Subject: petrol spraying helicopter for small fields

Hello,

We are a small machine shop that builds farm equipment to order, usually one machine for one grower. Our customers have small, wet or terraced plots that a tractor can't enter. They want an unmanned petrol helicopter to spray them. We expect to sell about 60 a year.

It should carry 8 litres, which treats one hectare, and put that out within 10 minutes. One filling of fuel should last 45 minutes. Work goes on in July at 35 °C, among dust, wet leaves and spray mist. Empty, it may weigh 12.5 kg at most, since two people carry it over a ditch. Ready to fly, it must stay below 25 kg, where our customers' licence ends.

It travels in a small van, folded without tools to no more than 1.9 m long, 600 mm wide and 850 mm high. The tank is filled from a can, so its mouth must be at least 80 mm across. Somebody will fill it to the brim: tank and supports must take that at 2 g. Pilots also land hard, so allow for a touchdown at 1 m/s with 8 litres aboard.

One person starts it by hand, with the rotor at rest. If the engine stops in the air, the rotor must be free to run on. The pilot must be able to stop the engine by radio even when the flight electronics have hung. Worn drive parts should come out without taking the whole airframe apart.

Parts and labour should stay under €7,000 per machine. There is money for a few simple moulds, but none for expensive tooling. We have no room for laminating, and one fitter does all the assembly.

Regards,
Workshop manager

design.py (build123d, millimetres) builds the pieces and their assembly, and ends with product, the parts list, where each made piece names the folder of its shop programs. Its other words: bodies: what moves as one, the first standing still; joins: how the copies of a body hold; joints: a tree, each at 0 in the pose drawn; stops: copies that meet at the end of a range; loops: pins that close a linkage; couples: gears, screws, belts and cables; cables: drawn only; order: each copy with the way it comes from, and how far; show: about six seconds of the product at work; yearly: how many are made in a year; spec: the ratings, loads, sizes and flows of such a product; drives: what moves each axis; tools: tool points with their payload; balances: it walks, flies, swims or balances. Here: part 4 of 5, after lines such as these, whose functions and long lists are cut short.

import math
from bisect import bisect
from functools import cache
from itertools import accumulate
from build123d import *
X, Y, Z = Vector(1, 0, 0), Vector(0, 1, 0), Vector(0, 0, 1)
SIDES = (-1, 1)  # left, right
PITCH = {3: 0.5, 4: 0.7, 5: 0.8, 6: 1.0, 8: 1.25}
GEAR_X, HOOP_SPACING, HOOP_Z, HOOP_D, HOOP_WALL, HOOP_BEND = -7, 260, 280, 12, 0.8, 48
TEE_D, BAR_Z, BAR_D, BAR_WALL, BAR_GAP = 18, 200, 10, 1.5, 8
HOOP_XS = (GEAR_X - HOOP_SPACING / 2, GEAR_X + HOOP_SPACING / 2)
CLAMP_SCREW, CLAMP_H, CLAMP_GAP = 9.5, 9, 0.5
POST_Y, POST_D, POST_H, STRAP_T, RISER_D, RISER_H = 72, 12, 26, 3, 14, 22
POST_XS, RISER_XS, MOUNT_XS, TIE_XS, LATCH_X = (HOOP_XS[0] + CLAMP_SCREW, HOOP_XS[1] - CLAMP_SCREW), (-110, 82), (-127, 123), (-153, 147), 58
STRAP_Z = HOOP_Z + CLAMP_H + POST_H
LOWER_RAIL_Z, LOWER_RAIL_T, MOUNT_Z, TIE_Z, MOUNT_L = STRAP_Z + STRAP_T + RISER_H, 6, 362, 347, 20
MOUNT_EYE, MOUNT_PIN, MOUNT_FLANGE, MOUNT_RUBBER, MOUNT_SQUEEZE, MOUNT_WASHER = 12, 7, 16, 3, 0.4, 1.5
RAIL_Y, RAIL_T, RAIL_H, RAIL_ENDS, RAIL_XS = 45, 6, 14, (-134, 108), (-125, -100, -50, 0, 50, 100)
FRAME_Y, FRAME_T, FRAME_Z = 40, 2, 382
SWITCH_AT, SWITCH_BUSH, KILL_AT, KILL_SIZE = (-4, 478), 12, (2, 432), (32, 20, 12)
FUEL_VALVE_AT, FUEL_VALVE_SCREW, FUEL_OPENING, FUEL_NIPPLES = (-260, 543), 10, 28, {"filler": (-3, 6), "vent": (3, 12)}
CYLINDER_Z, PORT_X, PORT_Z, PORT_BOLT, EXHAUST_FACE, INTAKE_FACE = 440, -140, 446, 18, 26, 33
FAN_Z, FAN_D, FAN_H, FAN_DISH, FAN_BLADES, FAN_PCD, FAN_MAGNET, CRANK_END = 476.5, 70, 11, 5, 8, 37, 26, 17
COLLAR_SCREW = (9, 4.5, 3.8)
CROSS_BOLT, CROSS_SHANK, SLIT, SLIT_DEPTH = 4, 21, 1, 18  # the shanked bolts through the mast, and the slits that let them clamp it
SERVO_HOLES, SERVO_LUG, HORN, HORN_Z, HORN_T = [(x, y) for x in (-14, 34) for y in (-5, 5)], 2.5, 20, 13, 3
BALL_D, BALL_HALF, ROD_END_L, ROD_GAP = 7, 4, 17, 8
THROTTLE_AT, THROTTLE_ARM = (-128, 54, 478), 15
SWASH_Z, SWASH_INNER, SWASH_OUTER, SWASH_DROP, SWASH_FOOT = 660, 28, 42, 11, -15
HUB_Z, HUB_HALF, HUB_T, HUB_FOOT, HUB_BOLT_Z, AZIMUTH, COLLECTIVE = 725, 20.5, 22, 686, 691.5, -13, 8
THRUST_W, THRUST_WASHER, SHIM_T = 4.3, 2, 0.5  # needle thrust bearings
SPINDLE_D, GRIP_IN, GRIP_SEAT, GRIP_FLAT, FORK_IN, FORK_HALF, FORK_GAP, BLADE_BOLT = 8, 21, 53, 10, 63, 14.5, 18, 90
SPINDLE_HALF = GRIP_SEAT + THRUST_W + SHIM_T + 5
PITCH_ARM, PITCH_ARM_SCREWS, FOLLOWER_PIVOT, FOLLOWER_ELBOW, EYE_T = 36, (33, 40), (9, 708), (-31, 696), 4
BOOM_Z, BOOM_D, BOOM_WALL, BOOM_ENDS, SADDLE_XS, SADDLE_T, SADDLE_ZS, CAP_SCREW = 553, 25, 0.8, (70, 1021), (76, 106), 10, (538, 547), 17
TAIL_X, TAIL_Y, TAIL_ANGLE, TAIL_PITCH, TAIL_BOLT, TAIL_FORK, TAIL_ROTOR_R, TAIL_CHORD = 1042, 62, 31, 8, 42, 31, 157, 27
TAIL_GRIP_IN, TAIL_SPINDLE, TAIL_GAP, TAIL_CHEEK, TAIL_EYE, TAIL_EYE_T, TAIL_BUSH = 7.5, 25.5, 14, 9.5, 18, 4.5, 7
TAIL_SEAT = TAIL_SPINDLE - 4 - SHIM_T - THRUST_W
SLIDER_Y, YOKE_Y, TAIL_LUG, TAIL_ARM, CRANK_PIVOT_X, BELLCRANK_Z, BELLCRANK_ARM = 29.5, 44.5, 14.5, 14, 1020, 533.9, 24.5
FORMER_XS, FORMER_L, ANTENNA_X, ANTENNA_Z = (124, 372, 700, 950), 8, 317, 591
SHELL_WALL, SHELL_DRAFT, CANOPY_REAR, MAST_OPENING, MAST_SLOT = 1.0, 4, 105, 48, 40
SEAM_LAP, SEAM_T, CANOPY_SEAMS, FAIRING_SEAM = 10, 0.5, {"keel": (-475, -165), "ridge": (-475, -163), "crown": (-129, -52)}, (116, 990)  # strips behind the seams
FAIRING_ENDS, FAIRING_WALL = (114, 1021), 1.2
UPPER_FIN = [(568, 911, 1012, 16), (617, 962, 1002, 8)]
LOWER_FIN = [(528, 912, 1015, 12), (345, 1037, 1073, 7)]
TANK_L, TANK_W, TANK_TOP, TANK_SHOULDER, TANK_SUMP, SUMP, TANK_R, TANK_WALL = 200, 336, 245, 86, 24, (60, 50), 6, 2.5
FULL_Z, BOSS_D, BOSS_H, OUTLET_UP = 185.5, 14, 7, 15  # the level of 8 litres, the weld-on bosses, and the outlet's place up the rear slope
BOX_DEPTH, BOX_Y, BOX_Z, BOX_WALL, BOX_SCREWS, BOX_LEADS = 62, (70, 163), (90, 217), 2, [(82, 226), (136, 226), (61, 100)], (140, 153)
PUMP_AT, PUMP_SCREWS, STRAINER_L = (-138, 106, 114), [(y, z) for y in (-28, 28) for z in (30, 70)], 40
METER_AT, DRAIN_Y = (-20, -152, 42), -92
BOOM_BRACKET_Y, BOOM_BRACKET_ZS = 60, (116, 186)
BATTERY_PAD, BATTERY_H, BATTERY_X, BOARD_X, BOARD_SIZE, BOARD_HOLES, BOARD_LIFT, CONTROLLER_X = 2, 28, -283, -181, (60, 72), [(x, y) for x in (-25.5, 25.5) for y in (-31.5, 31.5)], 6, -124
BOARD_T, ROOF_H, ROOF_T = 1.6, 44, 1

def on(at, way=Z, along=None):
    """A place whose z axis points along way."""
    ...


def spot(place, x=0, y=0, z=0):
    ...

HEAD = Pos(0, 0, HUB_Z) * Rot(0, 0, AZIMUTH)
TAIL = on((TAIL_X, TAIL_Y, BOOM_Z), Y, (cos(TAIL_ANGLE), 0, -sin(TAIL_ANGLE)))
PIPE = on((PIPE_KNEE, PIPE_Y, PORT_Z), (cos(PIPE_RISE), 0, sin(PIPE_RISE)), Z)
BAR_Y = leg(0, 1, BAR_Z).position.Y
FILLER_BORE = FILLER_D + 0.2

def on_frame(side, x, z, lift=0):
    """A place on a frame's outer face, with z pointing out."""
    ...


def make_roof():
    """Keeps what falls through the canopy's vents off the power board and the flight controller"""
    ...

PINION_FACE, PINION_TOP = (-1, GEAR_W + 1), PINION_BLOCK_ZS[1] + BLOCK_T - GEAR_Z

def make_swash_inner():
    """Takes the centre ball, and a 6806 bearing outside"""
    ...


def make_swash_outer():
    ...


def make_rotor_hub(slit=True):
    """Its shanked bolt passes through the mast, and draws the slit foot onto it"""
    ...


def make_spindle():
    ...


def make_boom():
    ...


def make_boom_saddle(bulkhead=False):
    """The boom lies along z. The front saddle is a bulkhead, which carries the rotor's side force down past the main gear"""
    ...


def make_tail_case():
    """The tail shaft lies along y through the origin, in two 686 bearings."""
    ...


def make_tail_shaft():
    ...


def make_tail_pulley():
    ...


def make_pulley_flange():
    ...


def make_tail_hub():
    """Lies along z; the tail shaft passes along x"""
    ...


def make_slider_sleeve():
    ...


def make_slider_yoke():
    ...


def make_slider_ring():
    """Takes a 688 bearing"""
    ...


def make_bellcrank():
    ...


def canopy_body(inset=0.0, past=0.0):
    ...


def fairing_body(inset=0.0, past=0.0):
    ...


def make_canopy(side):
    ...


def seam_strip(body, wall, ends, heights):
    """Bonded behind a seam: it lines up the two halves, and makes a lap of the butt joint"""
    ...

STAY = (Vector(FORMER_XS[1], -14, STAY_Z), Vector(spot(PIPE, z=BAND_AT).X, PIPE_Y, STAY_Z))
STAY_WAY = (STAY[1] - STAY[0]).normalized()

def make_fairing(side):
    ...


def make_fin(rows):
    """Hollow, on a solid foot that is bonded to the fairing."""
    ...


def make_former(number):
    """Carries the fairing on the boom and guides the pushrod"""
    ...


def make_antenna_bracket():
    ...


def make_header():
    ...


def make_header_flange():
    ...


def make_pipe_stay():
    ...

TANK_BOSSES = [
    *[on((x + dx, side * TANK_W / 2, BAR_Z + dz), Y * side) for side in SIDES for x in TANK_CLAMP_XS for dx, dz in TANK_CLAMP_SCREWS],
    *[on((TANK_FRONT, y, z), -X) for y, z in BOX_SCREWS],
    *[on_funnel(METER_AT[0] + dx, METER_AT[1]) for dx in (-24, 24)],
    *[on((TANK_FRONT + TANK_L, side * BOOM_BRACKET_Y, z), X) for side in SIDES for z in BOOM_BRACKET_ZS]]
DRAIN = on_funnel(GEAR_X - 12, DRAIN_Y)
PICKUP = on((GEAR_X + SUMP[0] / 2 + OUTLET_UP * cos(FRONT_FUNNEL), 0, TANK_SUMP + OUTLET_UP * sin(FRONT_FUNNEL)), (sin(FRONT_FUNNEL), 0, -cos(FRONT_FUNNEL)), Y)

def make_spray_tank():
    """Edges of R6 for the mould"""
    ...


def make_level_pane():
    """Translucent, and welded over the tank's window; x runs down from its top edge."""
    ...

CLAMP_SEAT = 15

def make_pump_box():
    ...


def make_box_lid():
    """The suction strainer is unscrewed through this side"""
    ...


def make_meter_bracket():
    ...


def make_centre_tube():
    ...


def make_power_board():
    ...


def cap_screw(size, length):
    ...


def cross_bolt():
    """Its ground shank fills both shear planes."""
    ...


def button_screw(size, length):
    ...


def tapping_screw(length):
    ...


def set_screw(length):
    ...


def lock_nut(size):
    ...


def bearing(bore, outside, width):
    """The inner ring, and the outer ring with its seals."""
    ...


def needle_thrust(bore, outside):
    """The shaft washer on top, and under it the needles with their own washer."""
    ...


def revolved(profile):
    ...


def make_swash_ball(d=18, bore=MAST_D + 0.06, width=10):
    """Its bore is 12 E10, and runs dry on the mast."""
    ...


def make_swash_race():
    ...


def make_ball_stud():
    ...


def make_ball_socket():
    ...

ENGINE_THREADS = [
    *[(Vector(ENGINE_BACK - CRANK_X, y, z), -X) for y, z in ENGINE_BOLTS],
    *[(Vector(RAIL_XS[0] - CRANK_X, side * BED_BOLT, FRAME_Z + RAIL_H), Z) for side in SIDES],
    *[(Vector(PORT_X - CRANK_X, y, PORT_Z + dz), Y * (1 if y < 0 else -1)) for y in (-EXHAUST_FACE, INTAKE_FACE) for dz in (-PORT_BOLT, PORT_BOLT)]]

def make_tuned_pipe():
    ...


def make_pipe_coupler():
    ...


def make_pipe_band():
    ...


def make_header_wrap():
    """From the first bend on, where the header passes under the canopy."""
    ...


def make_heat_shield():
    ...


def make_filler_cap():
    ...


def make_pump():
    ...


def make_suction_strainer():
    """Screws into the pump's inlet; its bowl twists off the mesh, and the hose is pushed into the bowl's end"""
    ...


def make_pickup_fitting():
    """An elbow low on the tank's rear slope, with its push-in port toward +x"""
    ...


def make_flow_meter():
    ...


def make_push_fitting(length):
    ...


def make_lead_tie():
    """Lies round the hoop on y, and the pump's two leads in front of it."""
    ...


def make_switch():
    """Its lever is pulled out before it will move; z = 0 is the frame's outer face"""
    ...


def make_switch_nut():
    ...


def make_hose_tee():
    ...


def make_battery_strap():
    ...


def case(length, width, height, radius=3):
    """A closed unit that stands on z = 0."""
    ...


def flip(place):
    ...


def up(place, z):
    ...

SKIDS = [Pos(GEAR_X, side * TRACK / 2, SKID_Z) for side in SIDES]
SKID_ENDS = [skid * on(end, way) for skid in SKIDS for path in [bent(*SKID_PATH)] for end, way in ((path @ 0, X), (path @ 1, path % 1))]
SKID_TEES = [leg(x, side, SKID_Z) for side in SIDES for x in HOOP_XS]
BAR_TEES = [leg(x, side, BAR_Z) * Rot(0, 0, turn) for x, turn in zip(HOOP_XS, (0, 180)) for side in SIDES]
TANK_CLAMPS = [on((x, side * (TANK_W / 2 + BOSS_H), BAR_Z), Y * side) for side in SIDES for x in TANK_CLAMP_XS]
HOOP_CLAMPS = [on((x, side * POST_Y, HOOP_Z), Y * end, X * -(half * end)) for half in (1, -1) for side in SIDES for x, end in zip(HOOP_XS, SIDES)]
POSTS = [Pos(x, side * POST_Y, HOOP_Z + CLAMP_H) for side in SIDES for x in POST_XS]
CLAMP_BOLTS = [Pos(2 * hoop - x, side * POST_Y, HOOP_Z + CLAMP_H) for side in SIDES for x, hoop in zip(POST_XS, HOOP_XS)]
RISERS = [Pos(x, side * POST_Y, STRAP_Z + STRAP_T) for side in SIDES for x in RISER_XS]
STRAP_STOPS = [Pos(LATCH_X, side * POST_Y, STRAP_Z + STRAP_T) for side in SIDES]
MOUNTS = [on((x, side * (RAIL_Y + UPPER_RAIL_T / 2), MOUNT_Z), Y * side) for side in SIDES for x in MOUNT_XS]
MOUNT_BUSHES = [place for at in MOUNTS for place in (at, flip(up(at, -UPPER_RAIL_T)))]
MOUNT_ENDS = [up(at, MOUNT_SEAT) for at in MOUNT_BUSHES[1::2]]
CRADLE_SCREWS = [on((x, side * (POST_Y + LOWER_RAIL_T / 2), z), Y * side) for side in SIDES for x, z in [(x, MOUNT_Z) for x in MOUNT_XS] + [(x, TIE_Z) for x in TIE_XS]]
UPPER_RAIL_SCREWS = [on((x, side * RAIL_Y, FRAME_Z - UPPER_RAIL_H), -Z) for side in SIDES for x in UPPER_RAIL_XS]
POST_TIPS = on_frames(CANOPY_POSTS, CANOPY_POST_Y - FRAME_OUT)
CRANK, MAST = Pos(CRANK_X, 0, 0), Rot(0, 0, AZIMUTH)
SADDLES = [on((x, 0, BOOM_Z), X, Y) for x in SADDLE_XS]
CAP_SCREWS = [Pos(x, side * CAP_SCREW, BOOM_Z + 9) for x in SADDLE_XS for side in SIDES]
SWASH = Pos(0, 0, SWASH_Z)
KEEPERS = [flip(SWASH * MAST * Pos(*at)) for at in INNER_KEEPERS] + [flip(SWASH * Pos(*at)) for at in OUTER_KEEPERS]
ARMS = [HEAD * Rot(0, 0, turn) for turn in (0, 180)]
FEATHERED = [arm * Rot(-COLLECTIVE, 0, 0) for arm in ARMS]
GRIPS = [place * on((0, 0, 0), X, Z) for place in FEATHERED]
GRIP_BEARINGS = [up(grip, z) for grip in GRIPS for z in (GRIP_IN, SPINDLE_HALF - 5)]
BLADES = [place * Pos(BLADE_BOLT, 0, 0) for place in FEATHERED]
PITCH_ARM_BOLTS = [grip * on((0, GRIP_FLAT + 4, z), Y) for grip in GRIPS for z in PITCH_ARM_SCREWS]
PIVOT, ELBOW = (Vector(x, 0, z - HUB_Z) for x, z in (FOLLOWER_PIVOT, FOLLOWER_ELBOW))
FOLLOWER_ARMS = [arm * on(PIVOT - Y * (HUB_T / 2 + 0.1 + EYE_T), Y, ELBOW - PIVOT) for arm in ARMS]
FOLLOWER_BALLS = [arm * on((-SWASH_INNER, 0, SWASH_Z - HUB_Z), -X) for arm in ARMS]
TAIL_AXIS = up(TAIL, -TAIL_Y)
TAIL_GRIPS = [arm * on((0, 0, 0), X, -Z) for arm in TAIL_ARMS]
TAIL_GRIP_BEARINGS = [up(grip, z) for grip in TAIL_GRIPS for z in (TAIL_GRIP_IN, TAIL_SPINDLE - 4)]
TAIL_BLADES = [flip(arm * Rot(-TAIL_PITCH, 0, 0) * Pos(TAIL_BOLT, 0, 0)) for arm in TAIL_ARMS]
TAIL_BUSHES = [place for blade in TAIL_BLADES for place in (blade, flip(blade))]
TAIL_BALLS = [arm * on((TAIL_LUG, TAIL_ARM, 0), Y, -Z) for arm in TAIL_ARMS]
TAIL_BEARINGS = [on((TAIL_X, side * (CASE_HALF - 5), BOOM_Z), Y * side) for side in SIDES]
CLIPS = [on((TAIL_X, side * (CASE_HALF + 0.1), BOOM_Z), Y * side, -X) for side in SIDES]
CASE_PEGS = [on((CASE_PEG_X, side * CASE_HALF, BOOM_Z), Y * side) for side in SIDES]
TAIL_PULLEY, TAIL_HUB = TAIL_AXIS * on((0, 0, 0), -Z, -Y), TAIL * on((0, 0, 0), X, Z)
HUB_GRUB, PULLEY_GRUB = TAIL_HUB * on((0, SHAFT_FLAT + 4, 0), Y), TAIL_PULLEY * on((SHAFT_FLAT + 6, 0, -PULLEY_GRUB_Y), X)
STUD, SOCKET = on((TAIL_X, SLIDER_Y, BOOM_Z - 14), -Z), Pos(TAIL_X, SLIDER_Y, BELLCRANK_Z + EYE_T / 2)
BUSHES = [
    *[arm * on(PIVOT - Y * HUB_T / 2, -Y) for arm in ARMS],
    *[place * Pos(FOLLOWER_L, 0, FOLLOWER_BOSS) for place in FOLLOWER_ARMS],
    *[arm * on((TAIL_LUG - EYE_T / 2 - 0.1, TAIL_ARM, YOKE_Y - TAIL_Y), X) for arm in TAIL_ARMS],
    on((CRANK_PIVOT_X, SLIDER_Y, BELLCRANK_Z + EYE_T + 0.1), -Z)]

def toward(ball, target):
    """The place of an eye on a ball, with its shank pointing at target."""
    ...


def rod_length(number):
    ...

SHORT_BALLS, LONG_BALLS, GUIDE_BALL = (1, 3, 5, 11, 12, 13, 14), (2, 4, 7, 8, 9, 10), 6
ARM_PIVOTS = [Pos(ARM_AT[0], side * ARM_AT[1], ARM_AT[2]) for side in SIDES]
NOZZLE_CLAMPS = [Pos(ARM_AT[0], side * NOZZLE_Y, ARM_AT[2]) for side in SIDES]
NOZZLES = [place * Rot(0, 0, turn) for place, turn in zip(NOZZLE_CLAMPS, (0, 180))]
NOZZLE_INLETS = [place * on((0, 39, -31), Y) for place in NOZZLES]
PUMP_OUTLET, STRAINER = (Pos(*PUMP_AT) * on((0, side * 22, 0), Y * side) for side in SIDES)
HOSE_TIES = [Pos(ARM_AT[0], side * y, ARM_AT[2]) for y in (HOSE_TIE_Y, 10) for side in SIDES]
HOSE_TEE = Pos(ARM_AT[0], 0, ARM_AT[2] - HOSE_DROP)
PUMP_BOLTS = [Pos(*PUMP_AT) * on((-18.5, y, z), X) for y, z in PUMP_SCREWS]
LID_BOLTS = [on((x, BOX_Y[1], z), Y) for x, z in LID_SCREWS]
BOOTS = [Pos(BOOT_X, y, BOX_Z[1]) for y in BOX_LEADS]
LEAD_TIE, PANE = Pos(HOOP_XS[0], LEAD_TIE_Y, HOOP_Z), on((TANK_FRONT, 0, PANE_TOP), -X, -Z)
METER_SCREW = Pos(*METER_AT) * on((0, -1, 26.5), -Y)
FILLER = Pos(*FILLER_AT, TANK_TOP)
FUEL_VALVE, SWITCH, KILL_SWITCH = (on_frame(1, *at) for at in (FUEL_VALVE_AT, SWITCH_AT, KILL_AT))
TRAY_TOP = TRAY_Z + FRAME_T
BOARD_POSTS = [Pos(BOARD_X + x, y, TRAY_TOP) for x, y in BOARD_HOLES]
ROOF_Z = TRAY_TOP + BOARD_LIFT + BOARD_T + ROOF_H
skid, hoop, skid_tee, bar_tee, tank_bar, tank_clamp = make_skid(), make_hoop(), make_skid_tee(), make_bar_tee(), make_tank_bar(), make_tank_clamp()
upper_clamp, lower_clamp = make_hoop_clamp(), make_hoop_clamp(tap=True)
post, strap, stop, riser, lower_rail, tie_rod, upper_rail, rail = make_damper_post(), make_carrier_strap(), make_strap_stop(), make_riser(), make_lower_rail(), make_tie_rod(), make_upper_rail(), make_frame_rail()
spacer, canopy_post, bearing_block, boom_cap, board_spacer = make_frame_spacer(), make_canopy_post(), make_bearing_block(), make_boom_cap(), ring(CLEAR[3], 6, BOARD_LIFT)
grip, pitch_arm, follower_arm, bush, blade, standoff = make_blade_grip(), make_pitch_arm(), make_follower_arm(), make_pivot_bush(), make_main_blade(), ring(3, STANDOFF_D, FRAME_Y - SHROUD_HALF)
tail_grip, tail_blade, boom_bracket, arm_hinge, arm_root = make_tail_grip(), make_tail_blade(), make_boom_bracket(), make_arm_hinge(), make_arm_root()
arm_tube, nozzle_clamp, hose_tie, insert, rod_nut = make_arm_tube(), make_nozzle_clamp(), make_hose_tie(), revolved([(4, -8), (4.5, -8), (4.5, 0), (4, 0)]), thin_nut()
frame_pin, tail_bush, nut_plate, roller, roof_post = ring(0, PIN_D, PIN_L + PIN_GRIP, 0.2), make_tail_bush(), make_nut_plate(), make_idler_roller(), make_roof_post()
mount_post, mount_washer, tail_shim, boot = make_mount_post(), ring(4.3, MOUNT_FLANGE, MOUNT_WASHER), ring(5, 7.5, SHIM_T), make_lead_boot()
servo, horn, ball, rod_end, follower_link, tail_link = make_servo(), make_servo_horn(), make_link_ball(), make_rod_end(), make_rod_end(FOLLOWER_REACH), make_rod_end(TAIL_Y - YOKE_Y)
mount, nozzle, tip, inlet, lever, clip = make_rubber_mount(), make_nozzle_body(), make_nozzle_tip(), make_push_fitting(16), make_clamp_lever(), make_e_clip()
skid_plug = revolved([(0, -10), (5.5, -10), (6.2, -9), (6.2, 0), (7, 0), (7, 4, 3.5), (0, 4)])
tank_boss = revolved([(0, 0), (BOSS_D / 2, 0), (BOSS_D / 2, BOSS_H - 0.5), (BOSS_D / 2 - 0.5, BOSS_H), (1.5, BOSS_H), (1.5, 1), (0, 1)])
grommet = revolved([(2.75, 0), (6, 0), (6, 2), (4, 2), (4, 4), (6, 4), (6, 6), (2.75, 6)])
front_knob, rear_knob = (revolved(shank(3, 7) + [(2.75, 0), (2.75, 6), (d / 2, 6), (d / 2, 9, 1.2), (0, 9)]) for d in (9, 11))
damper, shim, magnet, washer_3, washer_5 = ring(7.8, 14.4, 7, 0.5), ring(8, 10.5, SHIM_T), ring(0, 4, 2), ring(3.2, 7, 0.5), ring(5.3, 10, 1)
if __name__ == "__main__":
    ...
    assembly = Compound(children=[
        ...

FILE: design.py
        SWASH * make_swash_ball(),  # Swash ball-1
        SWASH * make_swash_race(),  # Swash race-1
        SWASH * MAST * make_swash_inner(),  # Swash inner ring-1
        SWASH * make_swash_outer(),  # Swash outer ring-1
        up(SWASH, SWASH_FOOT) * bearing(30, 42, 7)[0],  # Swash bearing inner-1
        up(SWASH, SWASH_FOOT) * bearing(30, 42, 7)[1],  # Swash bearing outer-1
        *[at * washer_3 for at in KEEPERS],  # Keeper washer
        *[up(at, 0.5) * button_screw(3, 6) for at in KEEPERS],  # Keeper screw, thread lock
        HEAD * make_rotor_hub(),  # Rotor hub-1
        MAST * on((0, -HUB_T / 2, HUB_BOLT_Z), -Y) * cross_bolt(),  # Hub bolt-1
        MAST * on((0, HUB_T / 2, HUB_BOLT_Z), Y) * lock_nut(4),  # Hub nut-1
        up(GRIPS[0], -SPINDLE_HALF) * make_spindle(),  # Spindle-1
        *[up(at, HUB_HALF - 7) * damper for at in GRIPS],  # Head damper
        *[up(at, z) * shim for z in (HUB_HALF, GRIP_SEAT + THRUST_W) for at in GRIPS],  # Head shim
        *[at * grip for at in GRIPS],  # Blade grip
        *[at * bearing(8, 16, 5)[0] for at in GRIP_BEARINGS],  # Grip bearing inner
        *[at * bearing(8, 16, 5)[1] for at in GRIP_BEARINGS],  # Grip bearing outer
        *[up(at, GRIP_SEAT) * needle_thrust(8, 16)[0] for at in GRIPS],  # Grip thrust shaft washer
        *[up(at, GRIP_SEAT) * needle_thrust(8, 16)[1] for at in GRIPS],  # Grip thrust housing washer
        *[up(at, SPINDLE_HALF) * washer_5 for at in GRIPS],  # Spindle washer
        *[up(at, SPINDLE_HALF + 1) * cap_screw(5, 12) for at in GRIPS],  # Spindle screw, thread lock
        *[flip(at) * pitch_arm for at in FEATHERED],  # Pitch arm
        *[at * cap_screw(3, 8) for at in PITCH_ARM_BOLTS],  # Pitch arm screw, thread lock
        *[at * follower_arm for at in FOLLOWER_ARMS],  # Follower arm
        *[toward(at, spot(arm, *ELBOW)) * follower_link for at, arm in zip(FOLLOWER_BALLS, ARMS)],  # Follower link
        *[at * ball for at in FOLLOWER_BALLS],  # Follower ball
        *[at * bush for at in BUSHES],  # Pivot bush
        *[up(at, EYE_T + 1) * cap_screw(3, 10) for at in BUSHES],  # Pivot screw, thread lock
        *[at * blade for at in BLADES],  # Main rotor blade
        *[up(at, FORK_HALF) * button_screw(5, 40) for at in BLADES],  # Grip bolt
        *[up(flip(at), FORK_HALF) * lock_nut(5) for at in BLADES],  # Grip nut
        SADDLES[0] * make_boom_saddle(bulkhead=True),  # Boom bulkhead-1
        SADDLES[1] * make_boom_saddle(),  # Boom saddle-1
        *[at * boom_cap for at in SADDLES],  # Boom cap
        *[at * cap_screw(3, 16) for at in CAP_SCREWS],  # Boom cap screw, thread lock
        on((BOOM_ENDS[0], 0, BOOM_Z), X) * make_boom(),  # Boom-1
        make_former(0),  # Root former-1
        make_former(1),  # Stay former-1
        make_former(2),  # Middle former-1
        make_former(3),  # Fin former-1
        Pos(TAIL_X, 0, BOOM_Z) * make_tail_case(),  # Tail case-1
        *[at * set_screw(5) for at in CASE_PEGS],  # Boom peg screw, thread lock
        HUB_GRUB * set_screw(4),  # Tail set screw, thread lock-1
        *[at * bearing(6, 13, 5)[0] for at in TAIL_BEARINGS],  # Tail bearing inner
        *[at * bearing(6, 13, 5)[1] for at in TAIL_BEARINGS],  # Tail bearing outer
        TAIL_AXIS * make_tail_shaft(),  # Tail shaft-1
        *[at * clip for at in CLIPS],  # Tail shaft clip
        TAIL_PULLEY * make_tail_pulley(),  # Tail pulley-1
        up(TAIL_PULLEY, 3.5) * make_pulley_flange(),  # Pulley flange-1
        PULLEY_GRUB * set_screw(6),  # Pulley set screw, thread lock-1
        up(TAIL_AXIS, SLIDER_Y) * make_slider_sleeve(),  # Slider sleeve-1
        up(TAIL_AXIS, SLIDER_Y - 2.5) * bearing(8, 16, 5)[0],  # Slider bearing inner-1
        up(TAIL_AXIS, SLIDER_Y - 2.5) * bearing(8, 16, 5)[1],  # Slider bearing outer-1
        on((TAIL_X, SLIDER_Y, BOOM_Z), Y, -Z) * make_slider_ring(),  # Slider ring-1
        STUD * make_ball_stud(),  # Slider stud-1
        SOCKET * make_ball_socket(),  # Slider socket-1
        up(TAIL, YOKE_Y - TAIL_Y) * make_slider_yoke(),  # Slider yoke-1
        Pos(CRANK_PIVOT_X, SLIDER_Y, BELLCRANK_Z) * make_bellcrank(),  # Bellcrank-1
        TAIL_HUB * make_tail_hub(),  # Tail hub-1
        *[at * tail_grip for at in TAIL_GRIPS],  # Tail grip
        *[at * bearing(5, 13, 4)[0] for at in TAIL_GRIP_BEARINGS],  # Tail grip bearing inner
        *[at * bearing(5, 13, 4)[1] for at in TAIL_GRIP_BEARINGS],  # Tail grip bearing outer
        *[up(at, TAIL_SEAT) * needle_thrust(5, 13)[0] for at in TAIL_GRIPS],  # Tail thrust shaft washer
        *[up(at, TAIL_SEAT) * needle_thrust(5, 13)[1] for at in TAIL_GRIPS],  # Tail thrust housing washer
        *[up(at, TAIL_SEAT + THRUST_W) * tail_shim for at in TAIL_GRIPS],  # Tail shim
        *[up(at, TAIL_SPINDLE) * washer_3 for at in TAIL_GRIPS],  # Tail hub washer
        *[up(at, TAIL_SPINDLE + 0.5) * cap_screw(3, 6) for at in TAIL_GRIPS],  # Tail hub screw, thread lock
        *[at * tail_link for at in TAIL_BALLS],  # Tail link
        *[at * ball for at in TAIL_BALLS],  # Tail link ball
        *[at * tail_blade for at in TAIL_BLADES],  # Tail rotor blade
        *[at * tail_bush for at in TAIL_BUSHES],  # Tail blade bush
        *[up(at, TAIL_CHEEK) * cap_screw(3, 25) for at in TAIL_BLADES],  # Tail grip bolt
        *[up(flip(at), TAIL_CHEEK) * lock_nut(3) for at in TAIL_BLADES],  # Tail grip nut
        make_fairing(-1),  # Left fairing-1
        make_fairing(1),  # Right fairing-1
        seam_strip(fairing_body, FAIRING_WALL, FAIRING_SEAM, (470, BOOM_Z)),  # Fairing keel strip-1
        seam_strip(fairing_body, FAIRING_WALL, FAIRING_SEAM, (BOOM_Z, 600)),  # Fairing ridge strip-1
        make_fin(UPPER_FIN),  # Upper fin-1
        make_fin(LOWER_FIN),  # Lower fin-1
        make_antenna_bracket(),  # Antenna bracket-1
        Pos(ANTENNA_X, 0, ANTENNA_Z) * revolved([(0, 0), (36, 0), (42, 4, 4), (42, 14, 6), (28, 20, 30), (0, 20)]),  # Satellite antenna-1
        make_canopy(-1),  # Left canopy-1
        make_canopy(1),  # Right canopy-1
        seam_strip(canopy_body, SHELL_WALL, CANOPY_SEAMS["keel"], (370, 476)),  # Canopy keel strip-1
        seam_strip(canopy_body, SHELL_WALL, CANOPY_SEAMS["ridge"], (476, 700)),  # Canopy ridge strip-1
        seam_strip(canopy_body, SHELL_WALL, CANOPY_SEAMS["crown"], (476, 700)),  # Canopy crown strip-1
        *[at * grommet for at in POST_TIPS],  # Canopy grommet
        *[at * front_knob for at in POST_TIPS[0::2]],  # Front canopy screw
        *[at * rear_knob for at in POST_TIPS[1::2]],  # Rear canopy screw
        make_header(),  # Exhaust header-1
        on((PORT_X, -EXHAUST_FACE, PORT_Z), -Y) * make_header_flange(),  # Header flange-1
        make_header_wrap(),  # Header wrap-1
        PIPE * make_pipe_coupler(),  # Exhaust coupler-1
        PIPE * make_tuned_pipe(),  # Tuned pipe-1
        make_pipe_band(),  # Pipe band-1
        on(STAY[0], STAY_WAY) * make_pipe_stay(),  # Pipe stay-1
        make_heat_shield(),  # Heat shield-1
        Pos(BATTERY_X, 0, TRAY_TOP) * case(135, 42, BATTERY_PAD),  # Battery pad-1
        Pos(BATTERY_X, 0, TRAY_TOP + BATTERY_PAD) * case(135, 43, BATTERY_H),  # Battery-1
        Pos(BATTERY_X, 0, TRAY_TOP) * make_battery_strap(),  # Battery strap-1
        *[at * board_spacer for at in BOARD_POSTS],  # Board spacer
        Pos(BOARD_X, 0, TRAY_TOP + BOARD_LIFT) * make_power_board(),  # Power board-1
        *[flip(up(at, -FRAME_T)) * cap_screw(3, 16) for at in BOARD_POSTS],  # Board screw, thread lock
        *[up(at, BOARD_LIFT + BOARD_T) * roof_post for at in BOARD_POSTS],  # Roof post
        Pos(BOARD_X, 0, ROOF_Z) * make_roof(),  # Roof-1
        *[Pos(BOARD_X + x, y, ROOF_Z + ROOF_T) * button_screw(3, 6) for x, y in BOARD_HOLES],  # Roof screw, thread lock
        Pos(CONTROLLER_X, 0, TRAY_TOP) * case(40, 40, 3),  # Controller pad-1
        Pos(CONTROLLER_X, 0, TRAY_TOP + 3) * case(44, 44, 18, 5),  # Flight controller-1
        on_frame(-1, -190, 544) * case(44, 24, 12),  # Radio receiver-1
        on_frame(1, -190, 544) * case(44, 24, 14),  # Servo regulator-1
        SWITCH * make_switch(),  # Main switch-1
        SWITCH * make_switch_nut(),  # Switch nut-1
        KILL_SWITCH * case(*KILL_SIZE),  # Ignition kill switch-1
        *[Pos(0, side * RAIL_Y, FRAME_Z) * upper_rail for side in SIDES],  # Upper rail
        *[at * cap_screw(3, 20) for at in UPPER_RAIL_SCREWS],  # Upper rail screw, thread lock
        *[at * mount for at in MOUNT_BUSHES],  # Rubber mount
        *[at * mount_post for at in MOUNTS],  # Mount post
        *[at * mount_washer for at in MOUNT_ENDS],  # Mount washer
        *[up(at, MOUNT_WASHER) * button_screw(4, 10) for at in MOUNT_ENDS],  # Mount screw, thread lock
        *[Pos(0, side * POST_Y, LOWER_RAIL_Z) * lower_rail for side in SIDES],  # Lower rail
        *[on((x, LOWER_RAIL_T / 2 - POST_Y, TIE_Z), Y) * tie_rod for x in TIE_XS],  # Tie rod
        *[at * button_screw(4, 12) for at in CRADLE_SCREWS],  # Cradle screw, thread lock
        *[at * riser for at in RISERS],  # Riser
        *[flip(up(at, -STRAP_T)) * button_screw(4, 30) for at in RISERS],  # Riser screw, thread lock
        *[Pos(0, side * POST_Y, STRAP_Z) * strap for side in SIDES],  # Carrier strap
        *[at * stop for at in STRAP_STOPS],  # Strap stop
        *[up(at, 7) * button_screw(3, 16) for at in STRAP_STOPS],  # Stop screw
        *[flip(up(at, -STRAP_T)) * lock_nut(3) for at in STRAP_STOPS],  # Stop nut
        *[at * post for at in POSTS],  # Damper post
        *[up(at, POST_H + STRAP_T) * button_screw(3, 10) for at in POSTS],  # Post top screw, thread lock
        *[at * upper_clamp for at in HOOP_CLAMPS[:4]],  # Upper hoop clamp
        *[at * lower_clamp for at in HOOP_CLAMPS[4:]],  # Lower hoop clamp
        *[at * cap_screw(3, 25) for at in [flip(up(at, -2 * CLAMP_H)) for at in POSTS] + CLAMP_BOLTS],  # Hoop clamp screw, thread lock
        *[Pos(x, 0, HOOP_Z) * hoop for x in HOOP_XS],  # Hoop
        *[at * skid for at in SKIDS],  # Skid
        *[at * skid_plug for at in SKID_ENDS],  # Skid plug
        *[at * skid_tee for at in SKID_TEES],  # Skid tee
        *[at * bar_tee for at in BAR_TEES],  # Bar tee
        *[on((HOOP_XS[0] + BAR_GAP, side * BAR_Y, BAR_Z), X) * tank_bar for side in SIDES],  # Tank bar
        *[at * tank_clamp for at in TANK_CLAMPS],  # Tank clamp
        make_spray_tank(),  # Spray tank-1
        *[at * tank_boss for at in TANK_BOSSES],  # Tank boss
        *[up(at, BOSS_H + CLAMP_SEAT) * cap_screw(3, 20) for at in TANK_BOSSES[:16]],  # Tank clamp screw, thread lock
        *[up(at, BOSS_H + 3) * cap_screw(3, 8) for at in TANK_BOSSES[16:]],  # Tank screw, thread lock
        PANE * make_level_pane(),  # Level pane-1
        FILLER * revolved([(FILLER_BORE / 2, 0), (56, 0), (56, 2.5), (50, 2.5), (50, 25), (FILLER_BORE / 2, 25)]),  # Filler neck-1
        FILLER * make_filler_cap(),  # Filler cap-1
        DRAIN * revolved([(0, -TANK_WALL), (6, -TANK_WALL), (6, 0), (13, 0), (13, 8, 3), (0, 8)]),  # Drain plug-1
        PICKUP * make_pickup_fitting(),  # Pickup fitting-1
        STRAINER * make_suction_strainer(),  # Suction strainer-1
        make_pump_box(),  # Pump box-1
        Pos(0, BOX_Y[1], 0) * Rot(90, 0, 0) * make_box_lid(),  # Box lid-1
        *[at * tapping_screw(9.5) for at in LID_BOLTS],  # Lid tapping screw
        *[at * boot for at in BOOTS],  # Lead boot
        LEAD_TIE * make_lead_tie(),  # Lead tie-1
        Pos(*PUMP_AT) * make_pump(),  # Spray pump-1
        *[at * tapping_screw(9.5) for at in PUMP_BOLTS],  # Sprayer tapping screw
        METER_SCREW * tapping_screw(13),  # Meter tapping screw-1
        PUMP_OUTLET * make_push_fitting(36),  # Pump outlet-1
        make_meter_bracket(),  # Meter bracket-1
        Pos(*METER_AT) * make_flow_meter(),  # Flow meter-1
        *[Pos(0, side * BOOM_BRACKET_Y, 0) * boom_bracket for side in SIDES],  # Boom bracket
        *[at * arm_hinge for at in (ARM_PIVOTS[0], flip(ARM_PIVOTS[1]))],  # Arm hinge
        *[at * hose_tie for at in HOSE_TIES],  # Hose tie
        HOSE_TEE * make_hose_tee(),  # Hose tee-1
        ARM_PIVOTS[0] * on((0, 16, 0), Y) * make_centre_tube(),  # Centre tube-1

        *[at * Rot(0, 0, 90 * side) * arm_root for at, side in zip(ARM_PIVOTS, SIDES)],  # Arm root
        *[at * on((0, side * 23, 0), Y * side) * arm_tube for at, side in zip(ARM_PIVOTS, SIDES)],  # Spray arm
        *[up(at, 14) * lever for at in ARM_PIVOTS],  # Clamp lever
        *[up(flip(at), 11) * lock_nut(5) for at in ARM_PIVOTS],  # Lever nut
        *[at * nozzle_clamp for at in NOZZLE_CLAMPS],  # Nozzle clamp
        *[at * Pos(19.5, 0, 8) * cap_screw(3, 20) for at in NOZZLE_CLAMPS],  # Nozzle clamp screw
        *[at * flip(Pos(19.5, 0, -8)) * lock_nut(3) for at in NOZZLE_CLAMPS],  # Nozzle clamp nut
        *[flip(up(at, -22)) * insert for at in NOZZLES],  # Nozzle insert
        *[at * nozzle for at in NOZZLES],  # Nozzle body
        *[at * tip for at in NOZZLES],  # Nozzle tip
        *[at * inlet for at in NOZZLE_INLETS],  # Nozzle inlet
    ])


# ---------------------------------------------------------------- Product


def copies(name, *numbers):
    return [f"{name}-{n}" for n in numbers or (1,)]


def first(name, count):
    return copies(name, *range(1, count + 1))


def ones(*names, number=1):
    return [f"{name}-{number}" for name in names]


def xyz(vector):
    return [round(v, 4) for v in vector]


def made(folder, material, finish):
    return {"folder": folder, "material": material, "finish": finish}


def thread(male, d, start, end, pitch=None):
    return {"male": male, "d": d, "pitch": pitch or PITCH[d], "from": xyz(start), "to": xyz(end)}


def unit(name, grams, finish, material="aluminium 6061-T6", *threads):
    return {"bought": name, "grams": grams, "finish": finish, "material": material, **({"threads": list(threads)} if threads else {})}


def standard(name, finish="blackened steel"):
    return {"bought": name, "finish": finish}


def two_rings(piece, name, grams=None, parts=("inner", "outer")):
    return {f"{piece} {part}": unit(name, round(grams * share, 1), "steel", "bearing steel 100Cr6") if grams else {"bought": name} for part, share in zip(parts, (0.35, 0.65))}


ALU, DURAL, NYLON, SHAFTING = "aluminium 6061-T6", "aluminium 7075-T6", "PA12", "hardened shaft steel"
BLACK, BLACK_PLASTIC, WHITE, WASHERS = "black anodised", "black plastic", "white paint", ("shaft washer", "housing washer")
ENGINE = "32 cc two-stroke petrol motor with magneto and pull starter, 2.5 kW, 2 N m, 12000 rpm"
CARBURETTOR, ROD_END = "diaphragm carburettor with air filter", "self-locking nylon rod end M3 with 7 mm ball"
SWASH_SERVO, TAIL_SERVO_NAME, THROTTLE_SERVO_NAME = (f"{kind} digital servo with potentiometer, 7.4 V, {torque} N m stall" for kind, torque in (("cyclic", 3.5), ("tail", 1.2), ("throttle", 0.8)))
HORN_THREAD = thread(False, 3, (HORN, 0, HORN_Z), (HORN, 0, HORN_Z + HORN_T))
FITTING_THREAD = thread(True, 10, (0, 0, 0), (0, 0, -7), 1)
SWITCH_NAME = "sealed changeover toggle switch, IP68, with locking lever, potted leads and nut"
FILLER_NAME, NOZZLE_NAME = "weld-on tank filler with vented screw cap, 100 mm", "flat-fan spray nozzle 110-015 with diaphragm check valve"

PIECES = {
    "Left frame": made("left_frame", DURAL, BLACK), "Right frame": made("right_frame", DURAL, BLACK), "Tray": made("tray", DURAL, BLACK),
    "Roof": made("roof", ALU, BLACK), "Roof post": made("roof_post", ALU, "aluminium"), "Tray bearer": made("tray_bearer", ALU, "aluminium"), "Nut plate": made("nut_plate", DURAL, "aluminium"),
    "Frame spacer": made("frame_spacer", ALU, "aluminium"), "Frame rail": made("frame_rail", ALU, "#d8b878 anodised"), "Canopy post": made("canopy_post", ALU, "aluminium"),
    "Fuel tank": made("fuel_tank", "HDPE", "#e6e4d8 plastic"), "Engine mount": made("engine_mount", ALU, "aluminium"), "Engine bed": made("engine_bed", ALU, "aluminium"),
    "Fan hub": made("fan_hub", DURAL, "aluminium"), "Cooling fan": made("fan", NYLON, BLACK_PLASTIC), "Fan shroud": made("fan_shroud", ALU, BLACK), "Cylinder hood": made("cylinder_hood", "aluminium 5052-H32", BLACK),
    "Clutch": made("clutch", "alloy steel 42CrMo4", "blackened steel"), "Clutch liner": made("clutch_liner", "phenolic laminate", "brown plastic"),
    "Clutch bell": {**made("clutch_bell", "steel C45", "zinc steel"), "threads": [thread(False, 8, (0, 0, 10), (0, 0, 16))]},
    "Pinion": {**made("pinion", "case-hardening steel 16MnCr5", "blackened steel"), "threads": [thread(True, 8, (0, 0, -13), (0, 0, -6.2)), thread(True, 8, (0, 0, PINION_TOP + 1), (0, 0, PINION_TOP + 14))]},
    "Crank washer": made("crank_washer", "stainless steel 303", "stainless steel"), "Pinion washer": made("pinion_washer", "stainless steel 303", "stainless steel"),
    "Lower mast block": made("lower_mast_block", ALU, BLACK), "Upper mast block": made("upper_mast_block", ALU, BLACK),
    "Frame brace": made("frame_brace", ALU, BLACK), "Freewheel washer": made("freewheel_washer", "phosphor bronze", "bronze"),
    "Bearing block": made("bearing_block", ALU, BLACK), "Mast": made("mast", SHAFTING, "steel"), "Mast washer": made("mast_washer", "stainless steel 303", "stainless steel"),
    "Freewheel sleeve": made("freewheel_sleeve", "case-hardening steel 16MnCr5", "steel"), "Pinion spacer": made("pinion_spacer", "stainless steel 303", "stainless steel"), "Gear hub": made("gear_hub", DURAL, BLACK), "Main gear": made("main_gear", "acetal (POM)", BLACK_PLASTIC),
    "Front pulley": made("front_pulley", ALU, BLACK), "Front flange": made("front_flange", ALU, BLACK), "Idler bar": made("idler_bar", ALU, BLACK), "Idler roller": made("idler_roller", ALU, "aluminium"), "Swash bracket": made("swash_bracket", DURAL, BLACK),
    "Tail pushrod": made("tail_pushrod", ALU, "aluminium"), "Guide sleeve": made("guide_sleeve", "phosphor bronze", "bronze"),
    "Swash inner ring": made("swash_inner", DURAL, BLACK), "Swash outer ring": made("swash_outer", DURAL, BLACK), "Rotor hub": made("rotor_hub", DURAL, BLACK),
    "Spindle": made("spindle", "alloy steel 42CrMo4", "steel"), "Blade grip": made("blade_grip", DURAL, BLACK), "Pitch arm": made("pitch_arm", DURAL, BLACK),
    "Follower arm": made("follower_arm", DURAL, BLACK), "Pivot bush": made("pivot_bush", "phosphor bronze", "bronze"),
    "Tail blade bush": made("tail_bush", DURAL, BLACK), "Boom bulkhead": made("boom_bulkhead", ALU, BLACK), "Boom saddle": made("boom_saddle", ALU, BLACK), "Boom cap": made("boom_cap", ALU, BLACK), "Boom": made("boom", ALU, BLACK),
    **{f"{name} former": made(f"{name.lower()}_former", NYLON, BLACK_PLASTIC) for name in ("Root", "Stay", "Middle", "Fin")},
    "Tail case": made("tail_case", ALU, BLACK), "Tail shaft": made("tail_shaft", SHAFTING, "steel"), "Tail pulley": made("tail_pulley", DURAL, BLACK), "Pulley flange": made("pulley_flange", ALU, "aluminium"),
    "Slider sleeve": made("slider_sleeve", "phosphor bronze", "bronze"), "Slider ring": made("slider_ring", ALU, BLACK), "Slider yoke": made("slider_yoke", DURAL, BLACK), "Bellcrank": made("bellcrank", DURAL, BLACK),
    "Tail hub": made("tail_hub", "alloy steel 42CrMo4", "blackened steel"), "Tail grip": made("tail_grip", DURAL, BLACK), "Tail rotor blade": made("tail_blade", "PA6-GF30", "white plastic"),
    "Left fairing": made("left_fairing", "ASA", "#e2601a paint"), "Right fairing": made("right_fairing", "ASA", "#e2601a paint"), "Antenna bracket": made("antenna_bracket", NYLON, BLACK_PLASTIC),
    "Upper fin": made("upper_fin", NYLON, "#e2601a paint"), "Lower fin": made("lower_fin", NYLON, WHITE),
    "Left canopy": made("left_canopy", "ASA", WHITE), "Right canopy": made("right_canopy", "ASA", WHITE),
    "Exhaust header": made("header", "stainless steel 304", "stainless steel"), "Header flange": made("header_flange", "stainless steel 304", "stainless steel"), "Pipe stay": made("pipe_stay", "stainless steel 304", "stainless steel"),
    "Power board": made("power_board", "FR4", "green"),
    "Upper rail": made("upper_rail", ALU, BLACK), "Mount post": made("mount_post", DURAL, BLACK), "Lower rail": made("lower_rail", ALU, BLACK), "Tie rod": made("tie_rod", ALU, "aluminium"), "Riser": made("riser", ALU, BLACK),
    "Carrier strap": made("carrier_strap", DURAL, BLACK), "Strap stop": made("strap_stop", ALU, "aluminium"), "Damper post": made("damper_post", ALU, "aluminium"),
    "Upper hoop clamp": made("upper_hoop_clamp", ALU, BLACK), "Lower hoop clamp": made("lower_hoop_clamp", ALU, BLACK),
    "Hoop": made("hoop", "alloy steel 42CrMo4", "black paint"), "Skid": made("skid", ALU, BLACK), "Skid tee": made("skid_tee", NYLON, BLACK_PLASTIC), "Bar tee": made("bar_tee", NYLON, BLACK_PLASTIC),
    "Tank bar": made("tank_bar", ALU, BLACK), "Tank clamp": made("tank_clamp", NYLON, BLACK_PLASTIC), "Spray tank": made("spray_tank", "HDPE", BLACK_PLASTIC),
    "Level pane": made("level_pane", "HDPE", "#747a79 plastic"),
    "Pump box": made("pump_box", NYLON, BLACK_PLASTIC), "Box lid": made("box_lid", ALU, BLACK), "Meter bracket": made("meter_bracket", NYLON, BLACK_PLASTIC),
    "Boom bracket": made("boom_bracket", NYLON, BLACK_PLASTIC), "Arm hinge": made("arm_hinge", NYLON, BLACK_PLASTIC), "Centre tube": made("centre_tube", ALU, BLACK),
    "Arm root": made("arm_root", NYLON, BLACK_PLASTIC), "Spray arm": made("arm_tube", ALU, BLACK), "Nozzle clamp": made("nozzle_clamp", NYLON, BLACK_PLASTIC),

    "Engine": unit(ENGINE, 1400, "cast aluminium", "aluminium A380", *[thread(False, 5, at, at + way * 12) for at, way in ENGINE_THREADS]),
    "Crankshaft": unit(ENGINE, 80, "steel", "alloy steel 42CrMo4", thread(False, 6, (0, 0, FAN_Z + CRANK_END), (0, 0, FAN_Z + 1))),
    "Carburettor": unit(CARBURETTOR, 105, "cast aluminium", "aluminium A380"),
    "Throttle lever": unit(CARBURETTOR, 8, "zinc steel", "mild steel S235", thread(False, 3, (0, THROTTLE_ARM, 0), (0, THROTTLE_ARM, 3))),
    "Fuel stopper": unit("expanding fuel tank stopper 20 mm with three tubes, felt clunk and vent riser", 16, "black rubber", "rubber NBR"),
    "Fuel filler valve": unit("twin self-closing petrol filler valve with roll-over breather and wire-locked nipples", 14, "red anodised", ALU,
                              *[thread(False, 3, (side * FUEL_VALVE_SCREW, 0, 0), (side * FUEL_VALVE_SCREW, 0, 8)) for side in SIDES]),
    "Tank edge trim": unit("rubber edge channel for 2 mm sheet, 350 long", 9, "black rubber", "rubber NBR"), "Lead edge trim": unit("rubber edge channel for 2 mm sheet, 240 long", 6, "black rubber", "rubber NBR"),
    "Speed sensor": unit("Hall speed sensor, 5 V", 2, BLACK_PLASTIC, "PA6-GF30"), "Governor magnet": {"bought": "MAGNET 4x2"},
    "Freewheel": unit("drawn cup roller clutch with bearings HFL1626, 16 x 22 x 26, 20.5 N m", 22, "steel", "bearing steel 100Cr6"),
    "Mast collar": unit("slit shaft collar 12 mm", 7, BLACK, ALU, thread(False, 3, (COLLAR_SCREW[0], -0.6, COLLAR_SCREW[2]), (COLLAR_SCREW[0], -8, COLLAR_SCREW[2]))),
    "Tail belt": unit("toothed belt HTD 3M, 3 mm pitch, 6 wide, 2244 long", 30, "black rubber", "rubber CR"),
    **two_rings("Block bearing", "BEARING 6901"), **two_rings("Grip bearing", "BEARING 688"), **two_rings("Slider bearing", "BEARING 688"),
    **two_rings("Tail bearing", "BEARING 686"), **two_rings("Idler", "BEARING 624"),
    **two_rings("Swash bearing", "ball bearing 6806-2RS, 30 x 42 x 7", 24), **two_rings("Tail grip bearing", "BEARING 695"), **two_rings("Pilot bearing", "ball bearing MR105-2RS, 5 x 10 x 4", 1.3),
    **two_rings("Mast thrust", "thrust ball bearing 51101, 12 x 26 x 9", 21, WASHERS), **two_rings("Grip thrust", "needle thrust bearing AX 8 16 with its washer, 8 x 16 x 4.3, 8.3 kN static", 4.5, WASHERS),
    **two_rings("Tail thrust", "needle thrust bearing AX 5 13 with its washer, 5 x 13 x 4.3, 5.7 kN static", 3.3, WASHERS), "Tail shim": unit("shim ring 5 x 7.5 x 0.5", 0.1, "steel", "spring steel"),
    **{f"Swash {part}": unit("self-lubricating polymer spherical bearing EGLM-12, bore E10, 12 x 22 x 10", 1.4, "dark grey plastic", "PA6-GF30") for part in ("ball", "race")},
    "Grip bolt": unit("shanked blade bolt M5 x 40, class 12.9, shank 28", 7, "blackened steel", "alloy steel 42CrMo4", thread(True, 5, (0, 0, -28), (0, 0, -40))),
    **{bolt: unit("shanked bolt M4 x 30, class 12.9, ground shank 21", 3.8, "blackened steel", "alloy steel 42CrMo4", thread(True, CROSS_BOLT, (0, 0, -CROSS_SHANK), (0, 0, -30))) for bolt in ("Hub bolt", "Pulley bolt")},
    "Main rotor blade": unit("carbon composite rotor blade 775 mm, one of a matched pair, cambered, clockwise, with leading-edge tape and an 18 mm root bushed for a 5 mm bolt", 270, WHITE, "carbon-fibre epoxy"),
    **{f"{seam} strip": {**unit(f"glass-epoxy strip 0.5 x 20, {length} long", round(length * 0.0185, 1), "#d9d6b4 plastic", "FR4"), "flexible": True}
       for seam, length in (("Canopy keel", 320), ("Canopy ridge", 360), ("Canopy crown", 80), ("Fairing keel", 875), ("Fairing ridge", 874))},
    "Head damper": unit("rotor head damper for an 8 spindle in a 14 x 7 seat, 90 Shore A", 1, "black rubber", "rubber NBR"), "Head shim": unit("shim ring 8 x 10.5 x 0.5", 0.2, "steel", "spring steel"),
    "Swash servo": unit(SWASH_SERVO, 68, BLACK_PLASTIC, "PA6-GF30"), "Swash horn": unit(SWASH_SERVO, 5, BLACK, ALU, HORN_THREAD),
    "Tail servo": unit(TAIL_SERVO_NAME, 60, BLACK_PLASTIC, "PA6-GF30"), "Tail horn": unit(TAIL_SERVO_NAME, 5, BLACK, ALU, HORN_THREAD),
    "Throttle servo": unit(THROTTLE_SERVO_NAME, 45, BLACK_PLASTIC, "PA6-GF30"), "Throttle horn": unit(THROTTLE_SERVO_NAME, 5, BLACK, ALU, HORN_THREAD),
    "Rod end": unit(ROD_END, 0.6, BLACK_PLASTIC, "PA6-GF30", thread(False, 3, (ROD_END_L, 0, 0), (7, 0, 0))), "Rod ball": unit(ROD_END, 1, "stainless steel", "stainless steel 304"),
    **{piece: unit(f"moulded ball link with pivot eye, {length} mm", grams, finish, material) for link, length in (("Follower", 36), ("Tail", 17.5)) for piece, grams, finish, material in
       ((f"{link} link", 0.8, BLACK_PLASTIC, "PA6-GF30"), (f"{link} ball" if link == "Follower" else "Tail link ball", 1, "stainless steel", "stainless steel 304"))},
    "Slider socket": unit("ball joint 5 mm with M3 stud", 0.1, BLACK_PLASTIC, "acetal (POM)"),
    "Slider stud": unit("ball joint 5 mm with M3 stud", 0.8, "stainless steel", "stainless steel 304", thread(True, 3, (0, 0, 0), (0, 0, -5))),
    **{piece: standard(f"ROD M3x{length}", "stainless steel") for piece, length in (("Swash rod", rod_length(0)), ("Pitch rod", rod_length(3)), ("Throttle rod", rod_length(6)), ("Pushrod stud", 30))},
    "Tail shaft clip": standard("DIN6799 5"),
    "Tuned pipe": unit("tuned exhaust pipe for 32 cc engines, aluminium", 190, "#1c1c1c paint"), "Exhaust coupler": unit("finned exhaust coupling clamp 20 mm with graphite packing, 450 C", 30, "aluminium"),
    "Pipe band": {**unit("exhaust band clamp 44 mm with stay eye", 7, "stainless steel", "stainless steel 304"), "flexible": True}, "Header wrap": unit("glass-fibre exhaust wrap, 550 C", 12, "black fabric", "glass-fibre fabric"),
    "Heat shield": unit("self-adhesive aluminised heat shield mat, 1 mm", 6, "aluminium", "glass-fibre fabric"),
    "Canopy grommet": unit("rubber grommet 5.5 x 8 x 12", 0.5, "black rubber", "rubber EPDM"),
    "Front canopy screw": unit("thumb screw M3 x 7 with 5.5 x 6 shoulder, black", 1, BLACK, ALU, thread(True, 3, (0, 0, 0), (0, 0, -7))),
    "Rear canopy screw": unit("thumb screw M3 x 7 with 5.5 x 6 shoulder, bright", 1, "aluminium", ALU, thread(True, 3, (0, 0, 0), (0, 0, -7))),
    "Battery": unit("lithium polymer battery with protection and thermistor, 11.1 V 4.2 Ah", 344, "#27406b plastic", "PVC"), "Battery strap": unit("hook-and-loop battery strap 20 mm", 4, "black fabric", "fabric"),
    "Flight controller": unit("flight controller with gyros, accelerometers, barometer and governor, 5 V 2 W", 42, "dark grey plastic", "ABS"),
    "Battery pad": unit("self-adhesive foam pad 135 x 42 x 2", 2, "black foam", "foam"),
    "Controller pad": unit("self-adhesive damping foam pad 40 x 40 x 3", 1, "black foam", "foam"),
    "Radio receiver": unit("2.4 GHz receiver with telemetry, 5 V", 16, BLACK_PLASTIC, "ABS"), "Servo regulator": unit("step-down converter, 11.1 V in, 7.4 V 10 A out, 20 A peak", 34, "blue anodised"),
    "Satellite antenna": unit("GNSS receiver puck with compass, 5 V", 48, BLACK_PLASTIC, "ASA"),
    "Main switch": unit(SWITCH_NAME, 18, "stainless steel", "stainless steel 304", thread(True, SWITCH_BUSH, (0, 0, -FRAME_T), (0, 0, 8), 0.75)),
    "Switch nut": unit(SWITCH_NAME, 2, "stainless steel", "stainless steel 304", thread(False, SWITCH_BUSH, (0, 0, 0), (0, 0, 3), 0.75)),
    "Ignition kill switch": unit("potted opto-isolated kill switch for magneto engines, worked by a receiver channel, normally closed, 5 V", 14, BLACK_PLASTIC, "ABS"),
    "Hood standoff": standard("STANDOFF M3x5", "zinc steel"),
    "Board spacer": unit("nylon spacer 3.4 x 6 x 6", 0.15, "white plastic", "PA6"),
    **{tie: {**unit("nylon cable tie, 4 mm band", 0.4, BLACK_PLASTIC, "PA6"), "flexible": True} for tie in ("Hose tie", "Lead tie")}, "Hose tee": unit("push-in tee 8 mm", 10, BLACK_PLASTIC, "acetal (POM)"),
    "Rubber mount": unit("flanged anti-vibration bush 7 x 12 x 16, 70 Shore A", 1, "black rubber", "rubber NBR"), "Mount washer": unit("penny washer 4.3 x 16 x 1.5", 2.2, "stainless steel", "stainless steel 304"),
    "Lead boot": unit("sealing strain-relief boot for a 5 mm lead in an 8 mm hole", 1, "black rubber", "rubber NBR"),
    "Skid plug": unit("domed tube plug for 14 x 1 tube", 1, "black rubber", "rubber EPDM"),
    "Tank boss": unit("spin-weld boss 14 x 7 with a blind stainless M3 insert", 1.5, BLACK_PLASTIC, "HDPE", thread(False, 3, (0, 0, BOSS_H), (0, 0, 1))),
    "Filler neck": unit(FILLER_NAME, 42, BLACK_PLASTIC, "HDPE", thread(True, 100, (0, 0, 4), (0, 0, 25), 4)), "Filler cap": unit(FILLER_NAME, 70, BLACK_PLASTIC, "HDPE", thread(False, 100, (0, 0, 4), (0, 0, 25), 4)),
    "Drain plug": unit("weld-on drain boss with plug, 12 mm", 4, BLACK_PLASTIC, "HDPE"), "Pickup fitting": unit("weld-on tank outlet elbow with 8 mm push-in port", 4, BLACK_PLASTIC, "HDPE"),
    "Suction strainer": unit("pump inlet strainer, 50 mesh, with twist-off bowl, M10 x 1 to 8 mm push-in", 14, BLACK_PLASTIC, "PP", FITTING_THREAD), "Nozzle insert": standard("INSERT M8x8", "brass"),
    "Spray pump": unit("diaphragm pump 12 V 25 W, 2 L/min, 4.5 bar, with suppressed motor", 280, BLACK_PLASTIC, "PP", *[thread(False, 10, (0, side * 22, 0), (0, side * 13, 0), 1) for side in SIDES]),
    "Pump outlet": unit("push-in fitting 8 mm, M10 x 1, long", 9, BLACK_PLASTIC, "acetal (POM)", FITTING_THREAD), "Nozzle inlet": unit("push-in fitting 8 mm, M10 x 1", 8, "brass", "brass CW617N", FITTING_THREAD),
    "Flow meter": unit("turbine flow meter with line filter and push-in ports, 0.3 to 3 L/min, 5 V", 45, BLACK_PLASTIC, "PP"),
    "Nozzle body": unit(NOZZLE_NAME, 38, BLACK_PLASTIC, "PP", thread(True, 8, (0, 0, -22), (0, 0, -14)), thread(False, 10, (0, 39, -31), (0, 31, -31), 1)), "Nozzle tip": unit(NOZZLE_NAME, 7, "#2fae4a plastic", "PP"),
    "Clamp lever": unit("clamp lever with steel stud M5 x 32", 16, BLACK_PLASTIC, "PA6-GF30", thread(True, 5, (0, 0, 0), (0, 0, -32))),
    **{piece: standard(name) for name, pieces in {
        "ISO4762 M3x6": ("Fan screw, thread lock", "Tail hub screw, thread lock"), "ISO4762 M3x8": ("Frame screw, thread lock", "Canopy post screw, thread lock", "Pitch arm screw, thread lock", "Servo screw, thread lock", "Tray screw, thread lock",
                         "Rear servo screw, thread lock", "Fuel valve screw, thread lock"), "ISO4762 M3x10": ("Pivot screw, thread lock",),
        "ISO4762 M3x12": ("Gear screw, thread lock", "Horn ball screw, thread lock", "Collar screw, thread lock"), "ISO4762 M3x14": ("Arm ball screw, thread lock",), "ISO4762 M3x16": ("Boom cap screw, thread lock", "Board screw, thread lock"),
        "ISO4762 M3x20": ("Upper rail screw, thread lock", "Nozzle clamp screw"), "ISO4762 M3x25": ("Tail grip bolt",), "ISO4762 M3x30": ("Guide screw, thread lock",),
        "ISO4762 M4x10": ("Engine mount screw, thread lock",), "ISO4762 M4x12": ("Idler screw, thread lock", "Clutch screw, thread lock"),
        "ISO4762 M5x12": ("Port bolt, thread lock", "Spindle screw, thread lock"), "ISO4762 M5x16": ("Bed bolt, thread lock",), "ISO4762 M5x20": ("Engine bolt, thread lock",), "ISO4762 M6x16": ("Crank screw, thread lock", "Mast screw, thread lock"),
        "ISO7380 M3x6": ("Keeper screw, thread lock", "Roof screw, thread lock", "Hood screw, thread lock"), "ISO7380 M3x10": ("Post top screw, thread lock",), "ISO7380 M3x14": ("Rail screw, thread lock",), "ISO7380 M4x30": ("Riser screw, thread lock",),
        "ISO2338 2.5x14": ("Frame pin",), "ISO4035 M3": ("Rod lock nut",), "ISO4026 M3x4": ("Tail set screw, thread lock",), "ISO4026 M3x5": ("Boom peg screw, thread lock",), "ISO4026 M3x6": ("Pulley set screw, thread lock",),
        "ISO10511 M3": ("Rail nut", "Tail grip nut", "Nozzle clamp nut"), "ISO10511 M4": ("Hub nut", "Pulley nut"), "ISO7040 M5": ("Grip nut", "Lever nut"), "ISO7040 M8": ("Pinion nut",),
        "ISO7089 M3": ("Tail hub washer", "Keeper washer"), "ISO7089 M5": ("Spindle washer",)}.items() for piece in pieces},
    **{piece: standard(name, "stainless steel") for name, pieces in {
        "ISO4762 M3x8": ("Tank screw, thread lock",), "ISO4762 M3x20": ("Tank clamp screw, thread lock",), "ISO4762 M3x25": ("Hoop clamp screw, thread lock",),
        "ISO7380 M3x16": ("Stop screw",), "ISO7380 M4x10": ("Mount screw, thread lock",), "ISO7380 M4x12": ("Cradle screw, thread lock",), "ISO10511 M3": ("Stop nut",),
        "TAPPING 2.9x9.5": ("Sprayer tapping screw", "Lid tapping screw"), "TAPPING 2.9x13": ("Meter tapping screw",)}.items() for piece in pieces},
}

PAIR = (1, 2)
ROD_BODIES = ("left swash rod", "right swash rod", "rear swash rod", "pitch link 1", "pitch link 2", "tail rod", "throttle rod")
ROD_SHANKS = (*[copies("Swash rod", n) for n in (1, 2, 3)], *[copies("Pitch rod", n) for n in PAIR], first("Pushrod stud", 2) + ones("Tail pushrod"), ones("Throttle rod"))
HORN_BODIES = ("left horn", "right horn", "rear horn", "tail horn", "throttle horn")
SERVO_JOINTS = ("left swash servo", "right swash servo", "rear swash servo", "tail servo", "throttle servo")
SERVO_COPIES = [*[ones("Swash servo", "Swash horn", number=n) for n in (1, 2, 3)], ones("Tail servo", "Tail horn"), ones("Throttle servo", "Throttle horn")]
SIDE_NAMES = ("left", "right")


def rod_balls(*numbers):
    """Rod balls with their screws."""
    screws = [f"Horn ball screw, thread lock-{SHORT_BALLS.index(n) + 1}" if n in SHORT_BALLS else f"Arm ball screw, thread lock-{LONG_BALLS.index(n) + 1}" for n in numbers if n != GUIDE_BALL]
    return copies("Rod ball", *numbers) + screws


def keepers(*numbers):
    return copies("Keeper washer", *numbers) + copies("Keeper screw, thread lock", *numbers)


def pivots(*numbers):
    return copies("Pivot bush", *numbers) + copies("Pivot screw, thread lock", *numbers)


BODIES = {
    "frame": [],
    "crank": ones("Crankshaft", "Fan hub", "Cooling fan", "Crank washer", "Crank screw, thread lock", "Clutch", "Pilot bearing outer") + first("Fan screw, thread lock", 4) + first("Governor magnet", 2) + first("Clutch screw, thread lock", 2),
    "pinion": ones("Pinion", "Pinion spacer", "Pinion washer", "Pinion nut", "Clutch bell", "Clutch liner", "Pilot bearing inner") + copies("Block bearing inner", 3, 4),
    "mast": ones("Mast", "Mast washer", "Mast screw, thread lock", "Mast collar", "Collar screw, thread lock", "Mast thrust shaft washer", "Freewheel sleeve", "Freewheel washer", "Freewheel", "Gear hub", "Main gear",
                 "Front pulley", "Front flange", "Pulley bolt", "Pulley nut", "Rotor hub", "Hub bolt", "Hub nut", "Spindle") + first("Gear screw, thread lock", 6) + first("Grip bearing inner", 4) + first("Head shim", 4) + pivots(1, 2)
            + [c for n in PAIR for c in ones("Block bearing inner", "Head damper", "Grip thrust shaft washer", "Spindle washer", "Spindle screw, thread lock", number=n)],
    "swash ball": ones("Swash ball"),
    "swash inner": ones("Swash race", "Swash inner ring", "Swash bearing inner") + keepers(1, 2, 3) + rod_balls(8, 10) + first("Follower ball", 2) + copies("Arm ball screw, thread lock", 7, 8),
    "swash outer": ones("Swash outer ring", "Swash bearing outer", "Guide sleeve", "Guide screw, thread lock") + keepers(4, 5, 6) + rod_balls(2, 4, 6),
    **{body: [pair[1]] + rod_balls(ball) for body, pair, ball in zip(HORN_BODIES, SERVO_COPIES, (1, 3, 5, 11, 13))},
    **{body: copies("Rod end", 2 * k + 1, 2 * k + 2) + copies("Rod lock nut", 2 * k + 1, 2 * k + 2) + shanks for k, (body, shanks) in enumerate(zip(ROD_BODIES, ROD_SHANKS))},
    "throttle": ones("Throttle lever") + rod_balls(14),
    "tail shaft": ones("Tail shaft", "Tail pulley", "Pulley flange", "Pulley set screw, thread lock", "Tail hub", "Tail set screw, thread lock") + first("Tail grip bearing inner", 4)
                  + [c for n in PAIR for c in ones("Tail bearing inner", "Tail shaft clip", "Tail thrust shaft washer", "Tail shim", "Tail hub washer", "Tail hub screw, thread lock", number=n)],
    "slider": ones("Slider sleeve", "Slider bearing inner", "Slider yoke") + pivots(5, 6),
    "slider ring": ones("Slider ring", "Slider bearing outer", "Slider stud"),
    "bellcrank": ones("Bellcrank", "Slider socket") + rod_balls(12),
    "filler cap": ones("Filler cap"),
}
for n, side in zip(PAIR, SIDE_NAMES):
    BODIES |= {
        f"grip {n}": ones("Blade grip", "Pitch arm", "Grip thrust housing washer", "Grip bolt", "Grip nut", number=n) + copies("Grip bearing outer", 2 * n - 1, 2 * n) + copies("Pitch arm screw, thread lock", 2 * n - 1, 2 * n) + rod_balls(5 + 2 * n),
        f"blade {n}": copies("Main rotor blade", n),
        f"follower arm {n}": copies("Follower arm", n) + pivots(2 + n),
        f"follower link {n}": copies("Follower link", n),
        f"tail grip {n}": ones("Tail grip", "Tail thrust housing washer", "Tail link ball", "Tail grip bolt", "Tail grip nut", number=n) + copies("Tail grip bearing outer", 2 * n - 1, 2 * n) + copies("Arm ball screw, thread lock", 8 + n),
        f"tail blade {n}": copies("Tail rotor blade", n) + copies("Tail blade bush", 2 * n - 1, 2 * n),
        f"tail link {n}": copies("Tail link", n),
        f"idler {n}": ones("Idler outer", "Idler roller", number=n),
        f"{side} spray arm": ones("Arm root", "Spray arm", "Nozzle clamp", "Nozzle clamp screw", "Nozzle clamp nut", "Nozzle insert", "Nozzle body", "Nozzle tip", "Nozzle inlet", "Hose tie", number=n)}


def joined(kind, *pairs):
    """Pairs of copies; a name without a number is the first copy."""
    return [[c if c[-1].isdigit() else f"{c}-1" for c in pair] + [kind] for pair in pairs]


def each(count, a, b):
    """Copy n of a with copy n of b, or with the one copy that b names."""
    return [(f"{a}-{n}", b if b[-1].isdigit() else f"{b}-{n}") for n in range(1, count + 1)]


def twos(count, a, b):
    """Two copies of a with each copy of b."""
    return [(f"{a}-{n}", f"{b}-{(n + 1) // 2}") for n in range(1, count + 1)]


BLOCK_COPIES = ones("Lower mast block", "Upper mast block") + first("Bearing block", 2)
